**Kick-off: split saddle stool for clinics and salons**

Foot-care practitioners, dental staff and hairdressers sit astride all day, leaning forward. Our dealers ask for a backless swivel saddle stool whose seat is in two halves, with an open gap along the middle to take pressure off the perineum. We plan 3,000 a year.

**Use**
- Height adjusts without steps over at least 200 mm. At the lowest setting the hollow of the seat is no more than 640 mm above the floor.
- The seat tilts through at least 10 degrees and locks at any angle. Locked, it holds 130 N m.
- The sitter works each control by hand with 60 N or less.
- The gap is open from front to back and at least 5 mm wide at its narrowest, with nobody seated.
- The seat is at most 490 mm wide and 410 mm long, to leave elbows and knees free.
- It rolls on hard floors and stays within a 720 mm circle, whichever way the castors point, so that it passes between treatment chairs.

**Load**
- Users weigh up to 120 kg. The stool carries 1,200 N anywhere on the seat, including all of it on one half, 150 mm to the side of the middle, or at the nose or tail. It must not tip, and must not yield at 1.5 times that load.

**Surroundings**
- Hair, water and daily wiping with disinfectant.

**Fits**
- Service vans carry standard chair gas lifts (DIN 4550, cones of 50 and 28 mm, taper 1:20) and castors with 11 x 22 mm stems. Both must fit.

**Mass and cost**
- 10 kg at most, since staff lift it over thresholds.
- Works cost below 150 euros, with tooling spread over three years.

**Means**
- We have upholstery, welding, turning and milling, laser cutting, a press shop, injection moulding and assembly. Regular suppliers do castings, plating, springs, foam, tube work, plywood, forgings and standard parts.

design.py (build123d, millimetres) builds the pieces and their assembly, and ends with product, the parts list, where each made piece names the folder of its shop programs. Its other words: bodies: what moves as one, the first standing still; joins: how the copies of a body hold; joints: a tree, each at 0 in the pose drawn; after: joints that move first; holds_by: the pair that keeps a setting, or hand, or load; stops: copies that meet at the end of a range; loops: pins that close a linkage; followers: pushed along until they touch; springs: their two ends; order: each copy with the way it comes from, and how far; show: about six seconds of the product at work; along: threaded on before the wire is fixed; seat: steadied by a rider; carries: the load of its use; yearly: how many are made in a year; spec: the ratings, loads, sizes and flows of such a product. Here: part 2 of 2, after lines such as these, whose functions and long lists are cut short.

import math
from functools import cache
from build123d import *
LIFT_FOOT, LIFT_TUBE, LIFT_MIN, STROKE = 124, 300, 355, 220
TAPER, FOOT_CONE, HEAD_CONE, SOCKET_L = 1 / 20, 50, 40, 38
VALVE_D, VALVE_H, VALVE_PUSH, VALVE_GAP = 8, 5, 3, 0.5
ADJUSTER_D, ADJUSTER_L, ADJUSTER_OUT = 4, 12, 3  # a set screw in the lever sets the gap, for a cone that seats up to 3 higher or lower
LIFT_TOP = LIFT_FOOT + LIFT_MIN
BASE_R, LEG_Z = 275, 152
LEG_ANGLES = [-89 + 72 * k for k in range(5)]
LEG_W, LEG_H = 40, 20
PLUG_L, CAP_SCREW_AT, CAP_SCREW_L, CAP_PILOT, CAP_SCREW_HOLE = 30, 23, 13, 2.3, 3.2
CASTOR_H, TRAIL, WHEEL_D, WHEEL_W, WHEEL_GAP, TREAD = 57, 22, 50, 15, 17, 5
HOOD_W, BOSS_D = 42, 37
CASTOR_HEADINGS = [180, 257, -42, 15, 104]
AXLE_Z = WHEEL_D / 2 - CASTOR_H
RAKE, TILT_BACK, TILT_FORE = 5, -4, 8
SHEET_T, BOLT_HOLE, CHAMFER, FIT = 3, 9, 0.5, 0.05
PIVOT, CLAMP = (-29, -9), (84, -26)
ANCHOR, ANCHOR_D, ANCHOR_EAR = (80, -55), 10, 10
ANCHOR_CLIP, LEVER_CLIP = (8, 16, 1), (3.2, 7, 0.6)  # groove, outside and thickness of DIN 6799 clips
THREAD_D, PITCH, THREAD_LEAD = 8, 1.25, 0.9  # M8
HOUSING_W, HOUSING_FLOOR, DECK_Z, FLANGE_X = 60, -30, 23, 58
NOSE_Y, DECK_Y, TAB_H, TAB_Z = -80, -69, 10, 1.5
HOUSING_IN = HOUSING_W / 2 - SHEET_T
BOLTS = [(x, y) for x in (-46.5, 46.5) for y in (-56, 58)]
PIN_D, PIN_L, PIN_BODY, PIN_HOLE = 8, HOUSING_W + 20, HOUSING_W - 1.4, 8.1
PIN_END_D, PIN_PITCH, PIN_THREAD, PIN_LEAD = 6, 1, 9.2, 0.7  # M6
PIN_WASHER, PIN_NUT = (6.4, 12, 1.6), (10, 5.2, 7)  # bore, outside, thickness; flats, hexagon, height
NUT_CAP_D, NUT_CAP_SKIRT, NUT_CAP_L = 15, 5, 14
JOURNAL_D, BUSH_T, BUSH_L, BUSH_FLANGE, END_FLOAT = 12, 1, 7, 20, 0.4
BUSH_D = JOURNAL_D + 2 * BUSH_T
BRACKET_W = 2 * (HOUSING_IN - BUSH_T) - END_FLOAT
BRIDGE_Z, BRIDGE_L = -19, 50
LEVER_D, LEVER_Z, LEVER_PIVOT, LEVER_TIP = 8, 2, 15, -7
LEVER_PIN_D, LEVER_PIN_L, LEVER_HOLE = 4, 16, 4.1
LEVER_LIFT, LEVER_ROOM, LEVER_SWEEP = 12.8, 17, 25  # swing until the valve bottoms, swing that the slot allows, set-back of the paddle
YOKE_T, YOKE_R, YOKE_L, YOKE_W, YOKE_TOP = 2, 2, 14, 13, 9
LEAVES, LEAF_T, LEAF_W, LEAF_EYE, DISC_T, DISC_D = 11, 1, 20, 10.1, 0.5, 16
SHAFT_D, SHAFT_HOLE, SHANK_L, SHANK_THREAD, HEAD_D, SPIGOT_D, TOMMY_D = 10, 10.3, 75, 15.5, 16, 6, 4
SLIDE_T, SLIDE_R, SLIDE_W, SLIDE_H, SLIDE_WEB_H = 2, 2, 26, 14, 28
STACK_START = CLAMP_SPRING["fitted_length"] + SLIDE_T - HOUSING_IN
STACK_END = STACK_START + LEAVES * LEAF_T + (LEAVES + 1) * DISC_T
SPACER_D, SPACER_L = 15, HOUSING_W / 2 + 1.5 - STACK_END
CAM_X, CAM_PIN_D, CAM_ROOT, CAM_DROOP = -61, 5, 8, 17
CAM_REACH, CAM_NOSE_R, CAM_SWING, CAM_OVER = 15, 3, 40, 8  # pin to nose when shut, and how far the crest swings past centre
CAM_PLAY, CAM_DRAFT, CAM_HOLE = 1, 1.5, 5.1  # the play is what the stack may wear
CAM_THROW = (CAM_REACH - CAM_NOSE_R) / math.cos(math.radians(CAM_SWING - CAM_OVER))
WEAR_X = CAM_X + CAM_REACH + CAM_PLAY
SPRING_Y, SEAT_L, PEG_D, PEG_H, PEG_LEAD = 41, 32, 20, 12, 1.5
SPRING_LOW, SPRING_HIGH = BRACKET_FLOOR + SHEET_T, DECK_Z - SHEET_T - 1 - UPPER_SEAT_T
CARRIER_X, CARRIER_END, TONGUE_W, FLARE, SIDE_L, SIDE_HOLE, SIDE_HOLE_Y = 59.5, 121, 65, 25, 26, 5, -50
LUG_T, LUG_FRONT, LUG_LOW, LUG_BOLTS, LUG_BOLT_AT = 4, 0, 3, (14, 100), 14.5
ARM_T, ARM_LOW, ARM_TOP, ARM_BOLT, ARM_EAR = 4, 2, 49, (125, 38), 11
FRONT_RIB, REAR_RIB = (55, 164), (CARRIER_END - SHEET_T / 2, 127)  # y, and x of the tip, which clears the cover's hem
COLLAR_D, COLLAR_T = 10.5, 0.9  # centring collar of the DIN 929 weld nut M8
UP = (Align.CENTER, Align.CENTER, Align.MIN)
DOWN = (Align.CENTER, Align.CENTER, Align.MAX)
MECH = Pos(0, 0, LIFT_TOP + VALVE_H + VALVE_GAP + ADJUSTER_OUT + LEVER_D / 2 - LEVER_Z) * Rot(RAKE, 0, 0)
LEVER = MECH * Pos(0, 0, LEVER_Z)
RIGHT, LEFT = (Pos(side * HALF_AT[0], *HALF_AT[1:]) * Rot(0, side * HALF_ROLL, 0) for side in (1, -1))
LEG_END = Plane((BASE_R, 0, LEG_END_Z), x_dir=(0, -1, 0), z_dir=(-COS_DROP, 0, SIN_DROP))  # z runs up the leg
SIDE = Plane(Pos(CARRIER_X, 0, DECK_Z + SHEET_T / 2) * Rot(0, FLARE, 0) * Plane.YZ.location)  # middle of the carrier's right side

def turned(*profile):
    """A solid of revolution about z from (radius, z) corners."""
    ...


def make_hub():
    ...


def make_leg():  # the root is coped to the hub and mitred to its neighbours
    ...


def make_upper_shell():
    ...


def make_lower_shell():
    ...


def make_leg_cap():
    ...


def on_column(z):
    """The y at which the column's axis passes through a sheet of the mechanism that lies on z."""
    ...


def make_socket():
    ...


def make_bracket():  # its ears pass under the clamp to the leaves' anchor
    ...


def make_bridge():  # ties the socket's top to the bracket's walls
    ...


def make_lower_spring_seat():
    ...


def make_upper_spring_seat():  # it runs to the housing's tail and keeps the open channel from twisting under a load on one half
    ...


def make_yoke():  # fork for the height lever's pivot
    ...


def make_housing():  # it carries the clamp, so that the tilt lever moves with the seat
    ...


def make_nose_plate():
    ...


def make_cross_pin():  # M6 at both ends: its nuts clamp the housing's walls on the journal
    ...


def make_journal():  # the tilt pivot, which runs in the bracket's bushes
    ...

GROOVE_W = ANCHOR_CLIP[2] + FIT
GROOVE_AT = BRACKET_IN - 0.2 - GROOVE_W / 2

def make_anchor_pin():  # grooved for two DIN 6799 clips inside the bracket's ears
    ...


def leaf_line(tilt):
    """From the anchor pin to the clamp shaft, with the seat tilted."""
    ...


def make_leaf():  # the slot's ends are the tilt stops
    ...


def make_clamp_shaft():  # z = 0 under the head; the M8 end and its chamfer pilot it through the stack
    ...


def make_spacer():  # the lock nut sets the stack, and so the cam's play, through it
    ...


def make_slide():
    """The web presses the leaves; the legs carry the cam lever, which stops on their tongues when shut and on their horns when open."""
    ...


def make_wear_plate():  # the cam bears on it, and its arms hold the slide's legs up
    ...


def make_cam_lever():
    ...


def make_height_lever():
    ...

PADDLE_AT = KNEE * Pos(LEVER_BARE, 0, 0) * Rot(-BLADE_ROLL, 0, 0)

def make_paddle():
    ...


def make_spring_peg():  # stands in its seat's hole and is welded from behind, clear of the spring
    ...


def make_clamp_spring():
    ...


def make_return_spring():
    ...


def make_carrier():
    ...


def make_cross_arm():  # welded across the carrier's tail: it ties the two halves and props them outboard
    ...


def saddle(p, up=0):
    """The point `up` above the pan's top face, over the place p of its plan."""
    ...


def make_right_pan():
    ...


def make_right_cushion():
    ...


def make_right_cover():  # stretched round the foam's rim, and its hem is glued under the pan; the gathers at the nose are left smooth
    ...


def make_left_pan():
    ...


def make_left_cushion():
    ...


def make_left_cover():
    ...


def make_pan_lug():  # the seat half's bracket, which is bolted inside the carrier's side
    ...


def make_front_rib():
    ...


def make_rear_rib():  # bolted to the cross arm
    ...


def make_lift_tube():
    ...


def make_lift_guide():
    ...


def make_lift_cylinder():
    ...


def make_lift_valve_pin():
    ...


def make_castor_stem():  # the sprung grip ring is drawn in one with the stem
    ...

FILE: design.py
def make_castor_hood():
    axle = Plane((TRAIL, 0, AXLE_Z), x_dir=(1, 0, 0), z_dir=(0, -1, 0))
    with BuildPart() as hood:
        with BuildSketch(axle):
            Circle(WHEEL_D / 2 + 3.5)
            with Locations((0, -4)):
                Rectangle(80, 40, align=(Align.CENTER, Align.MAX), mode=Mode.SUBTRACT)
        extrude(amount=HOOD_W / 2, both=True)
        fillet(hood.edges().filter_by(Axis.X), 5)
        with BuildPart() as boss:
            with Locations((0, 0, -0.7)):
                Cylinder(BOSS_D / 2, 35, align=DOWN)
            fillet(boss.edges().sort_by(Axis.Z)[0], BOSS_D / 2 - 3)
        for side in (1, -1):
            with BuildSketch(axle.offset(side * WHEEL_GAP / 2)):
                Circle(WHEEL_D / 2 + 1)
            extrude(amount=side * WHEEL_W, mode=Mode.SUBTRACT)
        with Locations(axle):
            Cylinder(12, WHEEL_GAP)
            Cylinder(3, WHEEL_GAP + 2 * 12)
        add(turned((0, -24), (4.05, -24), (4.05, -1.5), (8.3, -1.5), (8.3, 0), (0, 0)), mode=Mode.SUBTRACT)
    return hood.part


def make_castor_wheel():
    r = WHEEL_D / 2 - TREAD
    with BuildPart() as wheel:
        with BuildSketch(Plane.XZ):
            with BuildLine():
                Polyline((0, WHEEL_W + 2.5), (0, 12.3), (3.05, 12.3), (3.05, 0.2), (7, 0.2), (7, 11), (r - 2.5, 11), (r - 2.5, 0.5), (r, 0.5), (r, WHEEL_W))
                TangentArc((0, WHEEL_W + 2.5), (r, WHEEL_W), tangent=(1, 0))
            make_face()
        revolve(axis=Axis.Z)
    return wheel.part


def make_castor_tread():
    with BuildPart() as tread:
        with Locations((0, 0, 0.5)):
            Cylinder(WHEEL_D / 2, WHEEL_W - 0.5, align=UP)
        fillet(tread.edges().sort_by(Axis.Z)[-1], 3.5)
        fillet(tread.edges().sort_by(Axis.Z)[0], 1)
        Hole(WHEEL_D / 2 - TREAD)
    return tread.part


def hex_nut(d, flats, height, *extra):
    """A hexagon with chamfered corners on z = 0; `extra` is the profile of its dome, collar or flange."""
    with BuildPart() as nut:
        with BuildSketch():
            RegularPolygon(flats / 2, 6, major_radius=False)
        extrude(amount=height)
        add(turned((0, 0), (flats / 2, 0), (flats * 0.6, 0.1 * flats), (flats * 0.6, height - 0.1 * flats), (flats / 2, height), (0, height)), mode=Mode.INTERSECT)
        if extra:
            add(turned(*extra))
        Cylinder(d / 2, 2 * 9.6, mode=Mode.SUBTRACT)
    return nut.part


def make_pivot_washer():
    bore, outside, thickness = PIN_WASHER
    return turned((bore / 2, 0), (outside / 2, 0), (outside / 2, thickness), (bore / 2, thickness))


def make_pivot_nut():
    flats, hexagon, height = PIN_NUT
    return hex_nut(PIN_END_D, flats, hexagon, (0, hexagon - 1), (4.7, hexagon - 1), (4.7, height - 0.7), (4, height), (0, height))


def make_pivot_cap():
    (_, washer_d, washer_t), (flats, hexagon, _) = PIN_WASHER, PIN_NUT
    with BuildPart() as cap:
        with BuildSketch(Plane.XZ):
            with BuildLine():
                dome = EllipticalCenterArc((0, NUT_CAP_SKIRT), NUT_CAP_D / 2, NUT_CAP_L - NUT_CAP_SKIRT, arc_size=90)
                Polyline(dome @ 1, (0, 0), (NUT_CAP_D / 2, 0), dome @ 0)
            make_face()
        revolve(axis=Axis.Z)
        with BuildSketch():  # it grips the nut's flats, and covers washer and thread
            RegularPolygon((flats - FIT) / 2, 6, major_radius=False)
        extrude(amount=washer_t + hexagon, mode=Mode.SUBTRACT)
        Cylinder(washer_d / 2 + 0.2, washer_t + 0.2, align=UP, mode=Mode.SUBTRACT)
        add(turned((0, 0), (flats / 2 - 0.1, 0), (flats / 2 - 0.1, NUT_CAP_L - 5), (2.5, NUT_CAP_L - 2.5), (0, NUT_CAP_L - 2)), mode=Mode.SUBTRACT)
    return cap.part


def make_lock_nut():
    return hex_nut(THREAD_D, 13, 6.8, (0, 6), (6.1, 6), (6.1, 8.3), (5.2, 9.2), (0, 9.2))


def make_deck_nut():
    return hex_nut(8, 13, 8, (0, 0), (8.95, 0), (8.95, 1.2), (6.5, 2.2), (0, 2.2))


def make_weld_nut():
    return hex_nut(8, 14, 6.5, (0, -COLLAR_T), (COLLAR_D / 2 - FIT, -COLLAR_T), (COLLAR_D / 2 - FIT, 1), (0, 1))


def button_screw(d, length):
    with BuildPart() as screw:
        with BuildSketch(Plane.XZ):
            with BuildLine():
                Polyline((0.35 * d, 0.55 * d), (0, 0.55 * d), (0, -length), (d / 2 - 0.6, -length), (d / 2, 0.6 - length), (d / 2, 0), (0.875 * d, 0), (0.875 * d, 0.08 * d))
                RadiusArc((0.35 * d, 0.55 * d), (0.875 * d, 0.08 * d), d)
            make_face()
        revolve(axis=Axis.Z)
        with BuildSketch(Plane.XY.offset(0.55 * d)):
            RegularPolygon((d / 2 + 1) / 2, 6, major_radius=False)
        extrude(amount=-0.35 * d, mode=Mode.SUBTRACT)
    return screw.part


def make_cap_screw():
    with BuildPart() as screw:
        add(turned((0, -CAP_SCREW_L), (0.4, -CAP_SCREW_L), (1.45, 2.3 - CAP_SCREW_L), (1.45, 0), (2.8, 0), (2.8, 1.4), (1.9, 2.3), (0, 2.4)))
        with Locations((0, 0, 2.4)), PolarLocations(0, 2, angular_range=180):
            Box(3, 0.8, 3, mode=Mode.SUBTRACT)
    return screw.part


def make_adjuster():
    r = ADJUSTER_D / 2
    with BuildPart() as screw:
        add(turned((0, 0), (r, 0), (r, 0.5 - ADJUSTER_L), (r - 0.5, -ADJUSTER_L), (0, -ADJUSTER_L)))
        with BuildSketch():
            RegularPolygon(r / 2, 6, major_radius=False)
        extrude(amount=-4.7, mode=Mode.SUBTRACT)
    return screw.part


def make_disc():
    bore = (SHAFT_D + FIT) / 2
    return turned((bore, 0), (DISC_D / 2, 0), (DISC_D / 2, DISC_T), (bore, DISC_T))


def make_pivot_bush():
    bore, r, end = JOURNAL_D / 2, BUSH_D / 2, BUSH_T - BUSH_L
    return turned((bore, end), (r - 0.2, end), (r, end + 0.6), (r, 0), (BUSH_FLANGE / 2, 0), (BUSH_FLANGE / 2, BUSH_T), (bore + 0.5, BUSH_T), (bore, BUSH_T - 0.5))


LEVER_GRIP = YOKE_W + 0.3


def make_lever_pin():
    r, groove, end = LEVER_PIN_D / 2, LEVER_CLIP[0] / 2, LEVER_GRIP + LEVER_CLIP[2] + FIT
    return turned((0, -1), (r + 1, -1), (r + 1, 0), (r, 0), (r, LEVER_GRIP), (groove, LEVER_GRIP), (groove, end), (r, end),
                  (r, LEVER_PIN_L - 0.5), (r - 0.4, LEVER_PIN_L), (0, LEVER_PIN_L))


def e_clip(groove, outside, thickness):
    with BuildPart() as clip:
        with BuildSketch():
            Circle(outside / 2)
            Circle(groove / 2, mode=Mode.SUBTRACT)
            Rectangle(outside, 0.85 * groove, align=(Align.MIN, Align.CENTER), mode=Mode.SUBTRACT)
        extrude(amount=thickness)
    return clip.part


def make_cam_rivet():
    with BuildPart() as rivet:
        with BuildSketch(Plane.XZ):
            with BuildLine():
                Polyline((4.37, 0), (CAM_PIN_D / 2, 0), (CAM_PIN_D / 2, -SLIDE_W), (4.37, -SLIDE_W))
                TangentArc((0, 3), (4.37, 0), tangent=(1, 0))
                TangentArc((0, -SLIDE_W - 3), (4.37, -SLIDE_W), tangent=(1, 0))
                Line((0, 3), (0, -SLIDE_W - 3))
            make_face()
        revolve(axis=Axis.Z)
    return rivet.part


# ---------------------------------------------------------------- places
def across(x, at, way=1):
    """At x on the cross axis through (y, z) of the mechanism; the piece's z points along way * x."""
    return MECH * Pos(x, *at) * (Plane.YZ.location if way > 0 else Rot(0, 0, 180) * Plane.YZ.location)


LEGS = [Rot(0, 0, angle) for angle in LEG_ANGLES]
CAPS = [leg * Pos(BASE_R, 0, CASTOR_H) for leg in LEGS]
CASTORS = [Pos(cap.position) * Rot(0, 0, heading) for cap, heading in zip(CAPS, CASTOR_HEADINGS)]
WHEELS = [castor * Pos(TRAIL, side * WHEEL_GAP / 2, AXLE_Z) * Rot(-90 * side, 0, 0) for castor in CASTORS for side in (1, -1)]
SIDES = [MECH * SIDE.location, MECH * Pos(0, sum(LUG_BOLTS), 0) * Rot(0, 0, 180) * SIDE.location]
LUGS = [MECH * Pos(side * CARRIER_X, 0, DECK_Z + SHEET_T / 2) * Rot(0, side * FLARE, 0) * Pos(-side * (SHEET_T + LUG_T) / 2, 0, 0) * Plane.YZ.location for side in (1, -1)]
FRONT_RIBS, REAR_RIBS = ([MECH * Pos(0, y, 0) * Rot(0, 0, turn) * Plane.XZ.location for turn in (0, 180)] for y, _ in (FRONT_RIB, REAR_RIB))
ARM = MECH * Pos(0, CARRIER_END, 0) * Rot(0, 0, 180) * Plane.XZ.location
LUG_SCREWS = [side * Pos(y, LUG_BOLT_AT, -SHEET_T / 2) for side in SIDES for y in LUG_BOLTS]  # in the faces that the bolts draw together
ARM_SCREWS = [ARM * Pos(side * ARM_BOLT[0], ARM_BOLT[1]) for side in (-1, 1)]
PIN_ENDS = [across(side * HOUSING_W / 2, PIVOT, side) for side in (1, -1)]
CAM_AT = MECH * Pos(CAM_X, *CLAMP) * Rot(0, 0, 180) * Rot(0, CAM_DROOP, 0)
STACK = [STACK_START + k * (DISC_T + LEAF_T) for k in range(LEAVES + 1)]
LEAF_LEAN = Rot(0, 0, -math.degrees(math.atan2(leaf_line(0).X, leaf_line(0).Y)))
LEVER_PIN = LEVER * Pos(LEVER_PIVOT, -YOKE_W / 2, 0) * Rot(-90, 0, 0)
SPRING_FOOT, SPRING_TOP = (MECH * Pos(0, SPRING_Y, z) for z in (SPRING_LOW, SPRING_HIGH))

if __name__ == "__main__":
    leg, cap, cap_screw, leaf, disc = make_leg(), make_leg_cap(), make_cap_screw(), make_leaf(), make_disc()
    stem, hood, wheel, tread = make_castor_stem(), make_castor_hood(), make_castor_wheel(), make_castor_tread()
    washer, pivot_nut, pivot_cap = make_pivot_washer(), make_pivot_nut(), make_pivot_cap()
    bush, peg, clip = make_pivot_bush(), make_spring_peg(), e_clip(*ANCHOR_CLIP)
    lug, front_rib, rear_rib = make_pan_lug(), make_front_rib(), make_rear_rib()
    bolt, deck_nut, weld_nut = button_screw(8, 16), make_deck_nut(), make_weld_nut()
    assembly = Compound(children=[
        Pos(0, 0, LIFT_FOOT) * make_hub(),  # Hub-1
        *[place * leg for place in LEGS],  # Leg
        LEGS[0] * Pos(0, 0, LEG_Z) * make_upper_shell(),  # Upper shell-1
        LEGS[0] * Pos(0, 0, LEG_Z) * make_lower_shell(),  # Lower shell-1
        *[place * cap for place in CAPS],  # Leg cap

        *[place * LEG_END.location * Pos(0, -LEG_H / 2, CAP_SCREW_AT) * Rot(90, 0, 0) * cap_screw for place in LEGS],  # Cap screw
        *[place * stem for place in CASTORS],  # Castor stem
        *[place * hood for place in CASTORS],  # Castor hood
        *[place * wheel for place in WHEELS],  # Castor wheel
        *[place * tread for place in WHEELS],  # Castor tread
        Pos(0, 0, LIFT_FOOT) * make_lift_tube(),  # Lift tube-1
        Pos(0, 0, LIFT_FOOT + LIFT_TUBE) * make_lift_guide(),  # Lift guide-1
        Pos(0, 0, LIFT_FOOT) * make_lift_cylinder(),  # Lift cylinder-1

        Pos(0, 0, LIFT_TOP) * make_lift_valve_pin(),  # Lift valve pin-1
        Pos(0, 0, LIFT_TOP - HEAD_CONE) * make_socket(),  # Socket-1
        MECH * make_bracket(),  # Bracket-1
        MECH * Pos(0, on_column(BRIDGE_Z), BRIDGE_Z) * make_bridge(),  # Bridge-1
        LEVER * Pos(LEVER_PIVOT, 0, YOKE_TOP) * Rot(0, 0, -90) * Rot(0, 180, 0) * make_yoke(),  # Yoke-1
        LEVER * make_height_lever(),  # Height lever-1
        LEVER * PADDLE_AT * make_paddle(),  # Paddle-1
        LEVER * Pos(0, 0, ADJUSTER_L - ADJUSTER_OUT - LEVER_D / 2) * make_adjuster(),  # Valve adjuster-1
        LEVER_PIN * make_lever_pin(),  # Lever pin-1
        LEVER_PIN * Pos(0, 0, LEVER_GRIP) * Rot(0, 0, 90) * e_clip(*LEVER_CLIP),  # Lever clip-1
        *[across(side * BRACKET_W / 2, PIVOT, side) * bush for side in (1, -1)],  # Pivot bush
        across(0, PIVOT) * make_journal(),  # Journal-1
        MECH * make_housing(),  # Housing-1
        MECH * Pos(0, NOSE_Y + SHEET_T, 0) * Plane.XZ.location * make_nose_plate(),  # Nose plate-1
        across(0, PIVOT) * make_cross_pin(),  # Cross pin-1
        *[place * washer for place in PIN_ENDS],  # Pivot washer
        *[place * Pos(0, 0, PIN_WASHER[2]) * pivot_nut for place in PIN_ENDS],  # Pivot nut
        *[place * pivot_cap for place in PIN_ENDS],  # Pivot cap
        across(0, ANCHOR) * make_anchor_pin(),  # Anchor pin-1
        *[across(side * (GROOVE_AT - GROOVE_W / 2), ANCHOR, side) * Rot(0, 0, 90) * clip for side in (1, -1)],  # Anchor clip
        *[across(x + DISC_T, ANCHOR) * LEAF_LEAN * leaf for x in STACK[:-1]],  # Leaf
        *[across(x, CLAMP) * disc for x in STACK],  # Disc
        across(-HOUSING_W / 2, CLAMP) * make_clamp_shaft(),  # Clamp shaft-1
        across(STACK_END, CLAMP) * make_spacer(),  # Spacer-1
        across(STACK_END + SPACER_L, CLAMP) * make_lock_nut(),  # Lock nut-1
        across(-HOUSING_IN, CLAMP) * make_clamp_spring(),  # Clamp spring-1
        across(STACK_START, CLAMP, -1) * make_slide(),  # Slide-1
        across(WEAR_X, CLAMP) * make_wear_plate(),  # Wear plate-1
        CAM_AT * make_cam_lever(),  # Cam lever-1
        CAM_AT * Pos(0, SLIDE_W / 2, 0) * Rot(-90, 0, 0) * make_cam_rivet(),  # Cam rivet-1
        SPRING_FOOT * Pos(0, 0, -SHEET_T) * make_lower_spring_seat(),  # Lower spring seat-1
        SPRING_TOP * make_upper_spring_seat(),  # Upper spring seat-1
        *[place * Pos(0, 0, -SHEET_T - 2) * peg for place in (SPRING_FOOT, SPRING_TOP * Rot(180, 0, 0))],  # Spring peg
        SPRING_FOOT * make_return_spring(),  # Return spring-1
        MECH * make_carrier(),  # Carrier-1
        ARM * make_cross_arm(),  # Cross arm-1
        *[MECH * Pos(x, y, DECK_Z - SHEET_T) * Rot(180, 0, 0) * bolt for x, y in BOLTS],  # Deck bolt
        *[MECH * Pos(x, y, DECK_Z + SHEET_T) * deck_nut for x, y in BOLTS],  # Deck nut
        *[place * lug for place in LUGS],  # Pan lug
        *[place * front_rib for place in FRONT_RIBS],  # Front rib
        *[place * rear_rib for place in REAR_RIBS],  # Rear rib
        *[place * Pos(0, 0, SHEET_T) * bolt for place in LUG_SCREWS],  # Lug bolt
        *[place * Pos(0, 0, ARM_T) * bolt for place in ARM_SCREWS],  # Arm bolt
        *[place * Pos(0, 0, -sheet) * Rot(180, 0, 0) * weld_nut for places, sheet in ((LUG_SCREWS, LUG_T), (ARM_SCREWS, SHEET_T)) for place in places],  # Weld nut
        RIGHT * make_right_pan(),  # Right pan-1
        RIGHT * make_right_cushion(),  # Right cushion-1
        RIGHT * make_right_cover(),  # Right cover-1
        LEFT * make_left_pan(),  # Left pan-1
        LEFT * make_left_cushion(),  # Left cushion-1
        LEFT * make_left_cover(),  # Left cover-1
    ])


def copies(name, count):
    return [f"{name}-{k + 1}" for k in range(count)]


def made(material, finish, *names, **more):
    return {name: {"folder": name.lower().replace(" ", "_"), "material": material, "finish": finish, **more} for name in names}


def point(place, *offset):
    return list((place * Pos(*offset or (0, 0, 0))).position)


def way(place, *direction):
    return list(Vector(point(place, *direction)) - place.position)


def thread(male, d, pitch, start, end):
    return {"male": male, "d": d, "pitch": pitch, "from": [0, 0, start], "to": [0, 0, end]}


def put(names, direction=None, travel=0):
    return {"put": [names] if isinstance(names, str) else names, **({"from": direction, "travel": travel} if direction else {})}


LIFT = f"chair gas lift 50/28, stroke {STROKE}, {LIFT_MIN} to {LIFT_MIN + STROKE} long, 120 kg"
CASTOR = "hooded twin-wheel castor 50, polyurethane treads, grip-ring stem 11 x 22, 40 kg"
X, MINUS_X, Z, MINUS_Z = [1, 0, 0], [-1, 0, 0], [0, 0, 1], [0, 0, -1]
ABOVE, BELOW, AHEAD, BEHIND = way(MECH, 0, 0, 1), way(MECH, 0, 0, -1), way(MECH, 0, -1, 0), way(MECH, 0, 1, 0)
HALVES = [("Right", RIGHT, 1), ("Left", LEFT, 2)]

product = {
    "name": "Split saddle stool",
    "yearly": 3000,
    "pieces": {
        **made("structural steel S355", "chrome", "Hub"),
        **made("structural steel S700MC", "chrome", "Leg"),
        **made("PP", "#2a2a2d plastic", "Upper shell", "Lower shell"),
        **made("PA6-GF30", "#2a2a2d plastic", "Leg cap", "Cam lever", "Paddle"),
        **made("mild steel S235", "black paint", "Socket", "Spring peg", "Yoke"),
        **made("structural steel S700MC", "black paint", "Bracket", "Housing", "Cross arm"),
        **made("structural steel S355", "black paint", "Bridge", "Nose plate", "Lower spring seat", "Upper spring seat",
               "Carrier", "Pan lug", "Front rib", "Rear rib", "Right pan", "Left pan"),  # S355MC, the sheet grade for cold forming
        **made("structural steel S355", "blackened steel", "Slide", "Wear plate"),
        **made("steel C45", "blackened steel", "Leaf", "Anchor pin"),
        **made("steel C45", "zinc steel", "Height lever", threads=[thread(False, ADJUSTER_D, 0.7, -LEVER_D / 2, LEVER_D / 2)]),  # bright drawn
        **made("free-cutting steel 11SMnPb30", "zinc steel", "Spacer"),
        **made("free-cutting steel 11SMnPb30", "blackened steel", "Journal"),
        **made("free-cutting steel 11SMnPb30", "zinc steel", "Cross pin", threads=[thread(True, PIN_END_D, PIN_PITCH, s * (PIN_L / 2 - PIN_THREAD), s * PIN_L / 2) for s in (1, -1)]),
        **made("free-cutting steel 11SMnPb30", "blackened steel", "Clamp shaft", threads=[thread(True, THREAD_D, PITCH, SHANK_L - SHANK_THREAD, SHANK_L)]),
        **made("spring steel", "blackened steel", "Clamp spring", "Return spring"),
        **made("foam", "#2b2c31 plastic", "Right cushion", "Left cushion"),
        **made("PVC", "#2b2c31 plastic", "Right cover", "Left cover", flexible=True, set=True),  # imitation leather: expanded vinyl on a two-way stretch knit
        "Lift tube": {"bought": LIFT, "material": "mild steel", "finish": "chrome", "grams": 750},
        "Lift guide": {"bought": LIFT, "material": "pom", "finish": "black plastic", "grams": 70},
        "Lift cylinder": {"bought": LIFT, "material": "mild steel", "finish": "chrome", "grams": 590},
        "Lift valve pin": {"bought": LIFT, "material": "zinc steel", "finish": "zinc steel", "grams": 5},
        "Castor stem": {"bought": CASTOR, "material": "zinc steel", "finish": "zinc steel", "grams": 28},
        "Castor hood": {"bought": CASTOR, "material": "pa6", "finish": "#2a2a2d plastic", "grams": 32},
        "Castor wheel": {"bought": CASTOR, "material": "pa6", "finish": "#38383c plastic", "grams": 12},
        "Castor tread": {"bought": CASTOR, "material": "polyurethane", "finish": "#a0967c plastic", "grams": 11},
        "Cap screw": {"bought": f"TAPPING 2.9x{CAP_SCREW_L}"},
        "Valve adjuster": {"bought": f"ISO4026 M{ADJUSTER_D}x{ADJUSTER_L}"},  # with a nylon locking patch
        "Lever pin": {"bought": f"headed clevis pin {LEVER_PIN_D} x {LEVER_PIN_L}, grooved for a clip, zinc-plated", "material": "free-cutting steel", "finish": "zinc steel", "grams": 1.8},
        "Lever clip": {"bought": f"DIN6799 {LEVER_CLIP[0]}"},
        "Anchor clip": {"bought": f"DIN6799 {ANCHOR_CLIP[0]}"},
        "Pivot bush": {"bought": f"flanged composite bush {JOURNAL_D} x {BUSH_D} x {BUSH_L}, flange {BUSH_FLANGE}",
                       "material": "mild steel strip with sintered bronze and PTFE lining", "finish": "tin-plated steel", "grams": 3.35},
        "Pivot washer": {"bought": f"ISO7089 M{PIN_END_D}"},
        "Pivot nut": {"bought": f"ISO7040 M{PIN_END_D}"},
        "Pivot cap": {"bought": f"round push-on cover cap for M{PIN_END_D} nuts, {PIN_NUT[0]} across flats", "material": "LDPE", "finish": "#2a2a2d plastic", "grams": 1},
        "Disc": {"bought": f"shim ring {SHAFT_D} x {DISC_D} x {DISC_T}, steel, DIN 988", "material": "spring steel", "finish": "blackened steel", "grams": 0.5},
        "Lock nut": {"bought": "ISO7040 M8"},
        "Cam rivet": {"bought": f"RIVET {CAM_PIN_D}x{SLIDE_W}", "finish": "zinc steel"},  # named by its grip as set: 6 more of shank are headed orbitally to a stop, so that the cam turns freely
        **{name: {"bought": "ISO7380 M8x16", "finish": "blackened steel"} for name in ("Deck bolt", "Lug bolt", "Arm bolt")},  # with thread-locking compound
        "Deck nut": {"bought": "serrated flange nut M8, class 8, DIN 6923", "material": "steel, class 8", "finish": "blackened steel", "grams": 8, "threads": [thread(False, 8, 1.25, 0, 8)]},
        "Weld nut": {"bought": "hexagon weld nut M8, DIN 929", "material": "mild steel", "finish": "black paint", "grams": 6, "threads": [thread(False, 8, 1.25, -COLLAR_T, 6.5)]},
    },
    "bodies": {
        "base": ["Hub-1"],
        "column": ["Lift cylinder-1", "Socket-1", "Bracket-1", "Bridge-1", "Yoke-1", "Lever pin-1", "Lever clip-1", *copies("Pivot bush", 2), "Anchor pin-1", *copies("Anchor clip", 2),
                   "Lower spring seat-1", "Spring peg-1", "Return spring-1"],
        "seat": ["Housing-1", "Nose plate-1", "Upper spring seat-1", "Spring peg-2", "Journal-1", "Cross pin-1", *copies("Pivot washer", 2), *copies("Pivot nut", 2), *copies("Pivot cap", 2),
                 "Clamp shaft-1", "Spacer-1", "Lock nut-1", *copies("Disc", LEAVES + 1), "Wear plate-1", "Clamp spring-1",
                 "Carrier-1", "Cross arm-1", *copies("Deck bolt", 4), *copies("Deck nut", 4), *copies("Lug bolt", 4), *copies("Arm bolt", 2), *copies("Weld nut", 6),
                 *copies("Pan lug", 2), *copies("Front rib", 2), *copies("Rear rib", 2), *[f"{half} {piece}-1" for half, _, _ in HALVES for piece in ("pan", "cushion", "cover")]],
        "leaves": copies("Leaf", LEAVES),
        "slide": ["Slide-1", "Cam rivet-1"],
        "cam": ["Cam lever-1"],
        "lever": ["Height lever-1", "Paddle-1", "Valve adjuster-1"],
        "valve": ["Lift valve pin-1"],
        **{f"castor {k}": [f"Castor hood-{k}"] for k in range(1, 6)},
        **{f"wheel {k}": [f"Castor wheel-{k}", f"Castor tread-{k}"] for k in range(1, 11)},
    },
    "joins": [
        *[[f"Leg-{k}", other, "weld"] for k in range(1, 6) for other in ("Hub-1", f"Leg-{k % 5 + 1}")],  # MIG, all round each root: two ring seams and the mitres
        ["Upper shell-1", "Lower shell-1", "snap"],
        *[[f"Castor stem-{k}", f"Leg cap-{k}", "snap"] for k in range(1, 6)],  # the stem's grip ring springs into the socket's groove
        ["Lift tube-1", "Hub-1", "press"], ["Socket-1", "Lift cylinder-1", "press"],  # self-holding cones that sink in until they grip
        ["Socket-1", "Bracket-1", "weld"], ["Yoke-1", "Bracket-1", "weld"], ["Nose plate-1", "Housing-1", "weld"],  # MIG
        ["Bridge-1", "Bracket-1", "weld"], ["Bridge-1", "Socket-1", "weld"], ["Cross arm-1", "Carrier-1", "weld"],
        ["Lower spring seat-1", "Bracket-1", "weld"], ["Spring peg-1", "Lower spring seat-1", "weld"],
        ["Upper spring seat-1", "Housing-1", "weld"], ["Spring peg-2", "Upper spring seat-1", "weld"],
        *[[nut, sheet, "weld"] for nut, sheet in zip(copies("Weld nut", 6), 2 * ["Pan lug-1"] + 2 * ["Pan lug-2"] + copies("Rear rib", 2))],  # projection welds
        *[[bush, "Bracket-1", "press"] for bush in copies("Pivot bush", 2)],  # oversize as sold; the housing keeps their flanges in
        *[[f"Pivot cap-{k}", f"Pivot nut-{k}", "press"] for k in (1, 2)],
        ["Paddle-1", "Height lever-1", "overmould"],
        *[[f"{plate}-{k}", f"{half} pan-1", "weld"] for half, _, k in HALVES for plate in ("Pan lug", "Front rib", "Rear rib")],  # MIG
        *[[f"{rib}-{k}", f"Pan lug-{k}", "weld"] for _, _, k in HALVES for rib in ("Front rib", "Rear rib")],
        *[[f"{half} {one}-1", f"{half} {other}-1", "glue"] for half, _, _ in HALVES for one, other in (("cushion", "pan"), ("cover", "cushion"), ("cover", "pan"))],
    ],
    "joints": [
        {"name": "lift", "type": "turn-slide", "on": "base", "moves": "column", "at": [0, 0, LIFT_TOP], "axis": Z, "range": [0, STROKE],
         "after": {"height lever": LEVER_LIFT}, "holds_by": ["Lift cylinder-1", "Lift tube-1"]},  # gas holds the height, and the swivel needs no lever
        {"name": "height lever", "type": "hinge", "on": "column", "moves": "lever", "at": point(LEVER, LEVER_PIVOT, 0, 0), "axis": AHEAD, "range": [0, LEVER_LIFT], "holds_by": "hand"},
        {"name": "valve", "type": "slide", "on": "column", "moves": "valve", "at": [0, 0, LIFT_TOP], "axis": MINUS_Z, "range": [0, VALVE_PUSH]},
        {"name": "tilt", "type": "hinge", "on": "column", "moves": "seat", "at": point(MECH, 0, *PIVOT), "axis": X, "range": [TILT_BACK, TILT_FORE],
         "after": {"tilt lever": CAM_SWING}, "holds_by": ["Leaf-1", "Disc-1"]},  # both faces of every leaf hold
        {"name": "leaf swing", "type": "hinge", "on": "column", "moves": "leaves", "at": point(MECH, STACK_START, *ANCHOR), "axis": X},
        {"name": "release", "type": "slide", "on": "seat", "moves": "slide", "at": point(MECH, 0, *CLAMP), "axis": MINUS_X, "range": [0, CAM_THROW + CAM_NOSE_R - CAM_REACH - CAM_PLAY + 0.05]},
        {"name": "tilt lever", "type": "hinge", "on": "slide", "moves": "cam", "at": point(CAM_AT), "axis": BEHIND, "range": [0, CAM_SWING],
         "holds_by": ["Cam lever-1", "Wear plate-1"]},
        *[{"name": f"swivel {k + 1}", "type": "hinge", "on": "base", "moves": f"castor {k + 1}", "at": point(place), "axis": Z} for k, place in enumerate(CASTORS)],
        *[{"name": f"wheel {k + 1}", "type": "hinge", "on": f"castor {k // 2 + 1}", "moves": f"wheel {k + 1}", "at": point(place), "axis": way(place, 0, 0, 1)}
          for k, place in enumerate(WHEELS)],
    ],
    "loops": [{"between": ["leaves", "seat"], "type": "slot", "at": point(MECH, STACK_START, *CLAMP), "axis": X, "along": way(across(0, ANCHOR) * LEAF_LEAN, 0, 1, 0)}],
    "followers": [{"joint": "valve", "between": ["Lift valve pin-1", "Valve adjuster-1"], "toward": -1},
                  {"joint": "release", "between": ["Cam lever-1", "Wear plate-1"], "toward": -1}],
    "stops": [*[{"joint": "tilt", "at": at, "between": ["Leaf-1", "Clamp shaft-1"]} for at in (TILT_BACK, TILT_FORE)],
              {"joint": "height lever", "at": 0, "between": ["Height lever-1", "Bracket-1"]},
              {"joint": "height lever", "at": LEVER_LIFT, "between": ["Valve adjuster-1", "Lift valve pin-1"]},
              {"joint": "valve", "at": VALVE_PUSH, "between": ["Lift valve pin-1", "Lift cylinder-1"]},
              *[{"joint": "tilt lever", "at": at, "between": ["Cam lever-1", "Slide-1"]} for at in (0, CAM_SWING)]],
    "springs": [{"copy": "Clamp spring-1", "from": ["seat", point(MECH, -HOUSING_IN, *CLAMP)], "to": ["slide", point(MECH, STACK_START - SLIDE_T, *CLAMP)]},
                {"copy": "Return spring-1", "from": ["column", point(SPRING_FOOT)], "to": ["seat", point(SPRING_TOP)]}],
    "order": [
        put("Hub-1"),
        *[put(f"Leg-{k + 1}", way(place, 1, 0, 0), 30) for k, place in enumerate(LEGS)],
        put("Lower shell-1", MINUS_Z, 50), put("Upper shell-1", Z, 50),
        *[step for k, place in enumerate(LEGS, 1) for step in (
            put(f"Leg cap-{k}", way(place * LEG_END.location, 0, 0, -1), 50), put(f"Cap screw-{k}", way(place * LEG_END.location, 0, -1, 0), 20),
            put([f"Castor stem-{k}", f"Castor hood-{k}", *[f"Castor {piece}-{2 * k - n}" for piece in ("wheel", "tread") for n in (0, 1)]], MINUS_Z, 40))],
        put(["Lift tube-1", "Lift guide-1", "Lift cylinder-1", "Lift valve pin-1"], Z, 70),
        {"group": "bracket", "steps": [put("Bracket-1"), put("Socket-1", MINUS_Z, 50), put("Bridge-1", Z, 45), put("Yoke-1", ABOVE, 20),
                                       put("Lower spring seat-1", BELOW, 30), put("Spring peg-1", BELOW, 30)]},
        {"group": "housing", "steps": [
            put("Housing-1"), put("Nose plate-1", AHEAD, 20), put("Upper spring seat-1", ABOVE, 20), put("Spring peg-2", ABOVE, 25),
            put("Slide-1", BELOW, 50), put(copies("Disc", LEAVES + 1), BELOW, 50), put(copies("Leaf", LEAVES), BELOW, 70),  # stacked by turns on a rod
            put("Clamp spring-1", BELOW, 50), put("Clamp shaft-1", MINUS_X, 130), put("Spacer-1", X, 35), put("Lock nut-1", X, 20),
            {"put": ["Wear plate-1"], "path": [[-SHEET_T, 0, 0], way(MECH, 0, 0, -30)]}, put("Cam lever-1", MINUS_X, 45), put("Cam rivet-1", AHEAD, 40)]},
        {"group": "height lever", "steps": [put("Height lever-1"), put("Paddle-1", way(LEVER * PADDLE_AT, 1, 0, 0), 40)]},  # moulded on in the tool

        {"group": "mechanism", "steps": [
            put("@bracket"), put("Pivot bush-1", X, 15), put("Pivot bush-2", MINUS_X, 15), put("Journal-1", X, 60), put("Return spring-1", ABOVE, 70),
            put("@housing", ABOVE, 100), put("Cross pin-1", X, 90),
            *[put(f"Pivot {piece}-{k}", side, 20) for piece in ("washer", "nut", "cap") for k, side in ((1, X), (2, MINUS_X))],
            put("Anchor pin-1", MINUS_X, 70), put(copies("Anchor clip", 2), BELOW, 25),  # a hand presses the tail down on the return spring for it
            put("@height lever", X, 70), {"put": ["Lever pin-1"], "path": [way(MECH, 0, -18, 0), way(MECH, 0, 0, 40)]}, put("Lever clip-1", ABOVE, 30)]},
        put("@mechanism", Z, 60), put("Valve adjuster-1", ABOVE, 30),  # set once the cone is driven home
        {"group": "carrier", "steps": [put("Carrier-1"), put("Cross arm-1", BEHIND, 15)]},
        put("@carrier", ABOVE, 30), put(copies("Deck bolt", 4), BELOW, 100), put(copies("Deck nut", 4), ABOVE, 20),

        *[step for half, place, k in HALVES for step in (
            {"group": f"{half} lug", "steps": [put(f"Pan lug-{k}"), put([f"Weld nut-{2 * k - 1}", f"Weld nut-{2 * k}"], way(SIDES[k - 1], 0, 0, -1), 15)]},
            {"group": f"{half} rib", "steps": [put(f"Rear rib-{k}"), put(f"Weld nut-{4 + k}", AHEAD, 15)]},
            {"group": half, "steps": [put(f"{half} pan-1"), put(f"@{half} lug", way(place, 0, 0, -1), 80), put(f"Front rib-{k}", way(SIDES[k - 1], 0, -1, 0), 70),
                                      put(f"@{half} rib", way(SIDES[k - 1], 0, -1, 0), 70), put(f"{half} cushion-1", way(place, 0, 0, 1), 150), put(f"{half} cover-1", way(place, 0, 0, 1), 180)]},
            {"put": [f"@{half}"], "path": [way(SIDES[k - 1], 0, 30, 0), way(MECH, 0, 0, 130)]},
            {"put": [f"Lug bolt-{2 * k - 1}", f"Lug bolt-{2 * k}"], "path": [way(SIDES[k - 1], 0, 0, 18), way(MECH, 0, 50, -110)]}, put(f"Arm bolt-{k}", BEHIND, 20))],
    ],
    "show": [{"move": {"height lever": LEVER_LIFT}, "seconds": 0.5}, {"move": {"lift.slide": STROKE}, "seconds": 1.5}, {"move": {"height lever": 0}, "seconds": 0.4},
             {"move": {"tilt lever": CAM_SWING}, "seconds": 0.5}, {"move": {"tilt": TILT_BACK}, "seconds": 0.6}, {"move": {"tilt": TILT_FORE}, "seconds": 0.9},
             {"move": {"tilt lever": 0}, "seconds": 0.4}, {"move": {"lift.turn": 360}, "seconds": 2}],
    "carries": [{"on": ["Right pan-1", "Left pan-1"], "newtons": 1200}],
    "spec": {"grams": 10000,
             "work": [{"drive": "height lever", "by": "hand", "out": "valve", "travel": VALVE_PUSH, "newtons": 100}],
             "loads": [{"joint": "height lever", "newtons": 60}, {"joint": "tilt lever", "newtons": 60}, {"joint": "tilt", "newton_metres": 130},
                       {"on": "Right pan-1", "newtons": 1200, "way": MINUS_Z, "at": point(RIGHT, *saddle(Vector(55, 50)))}]},
}
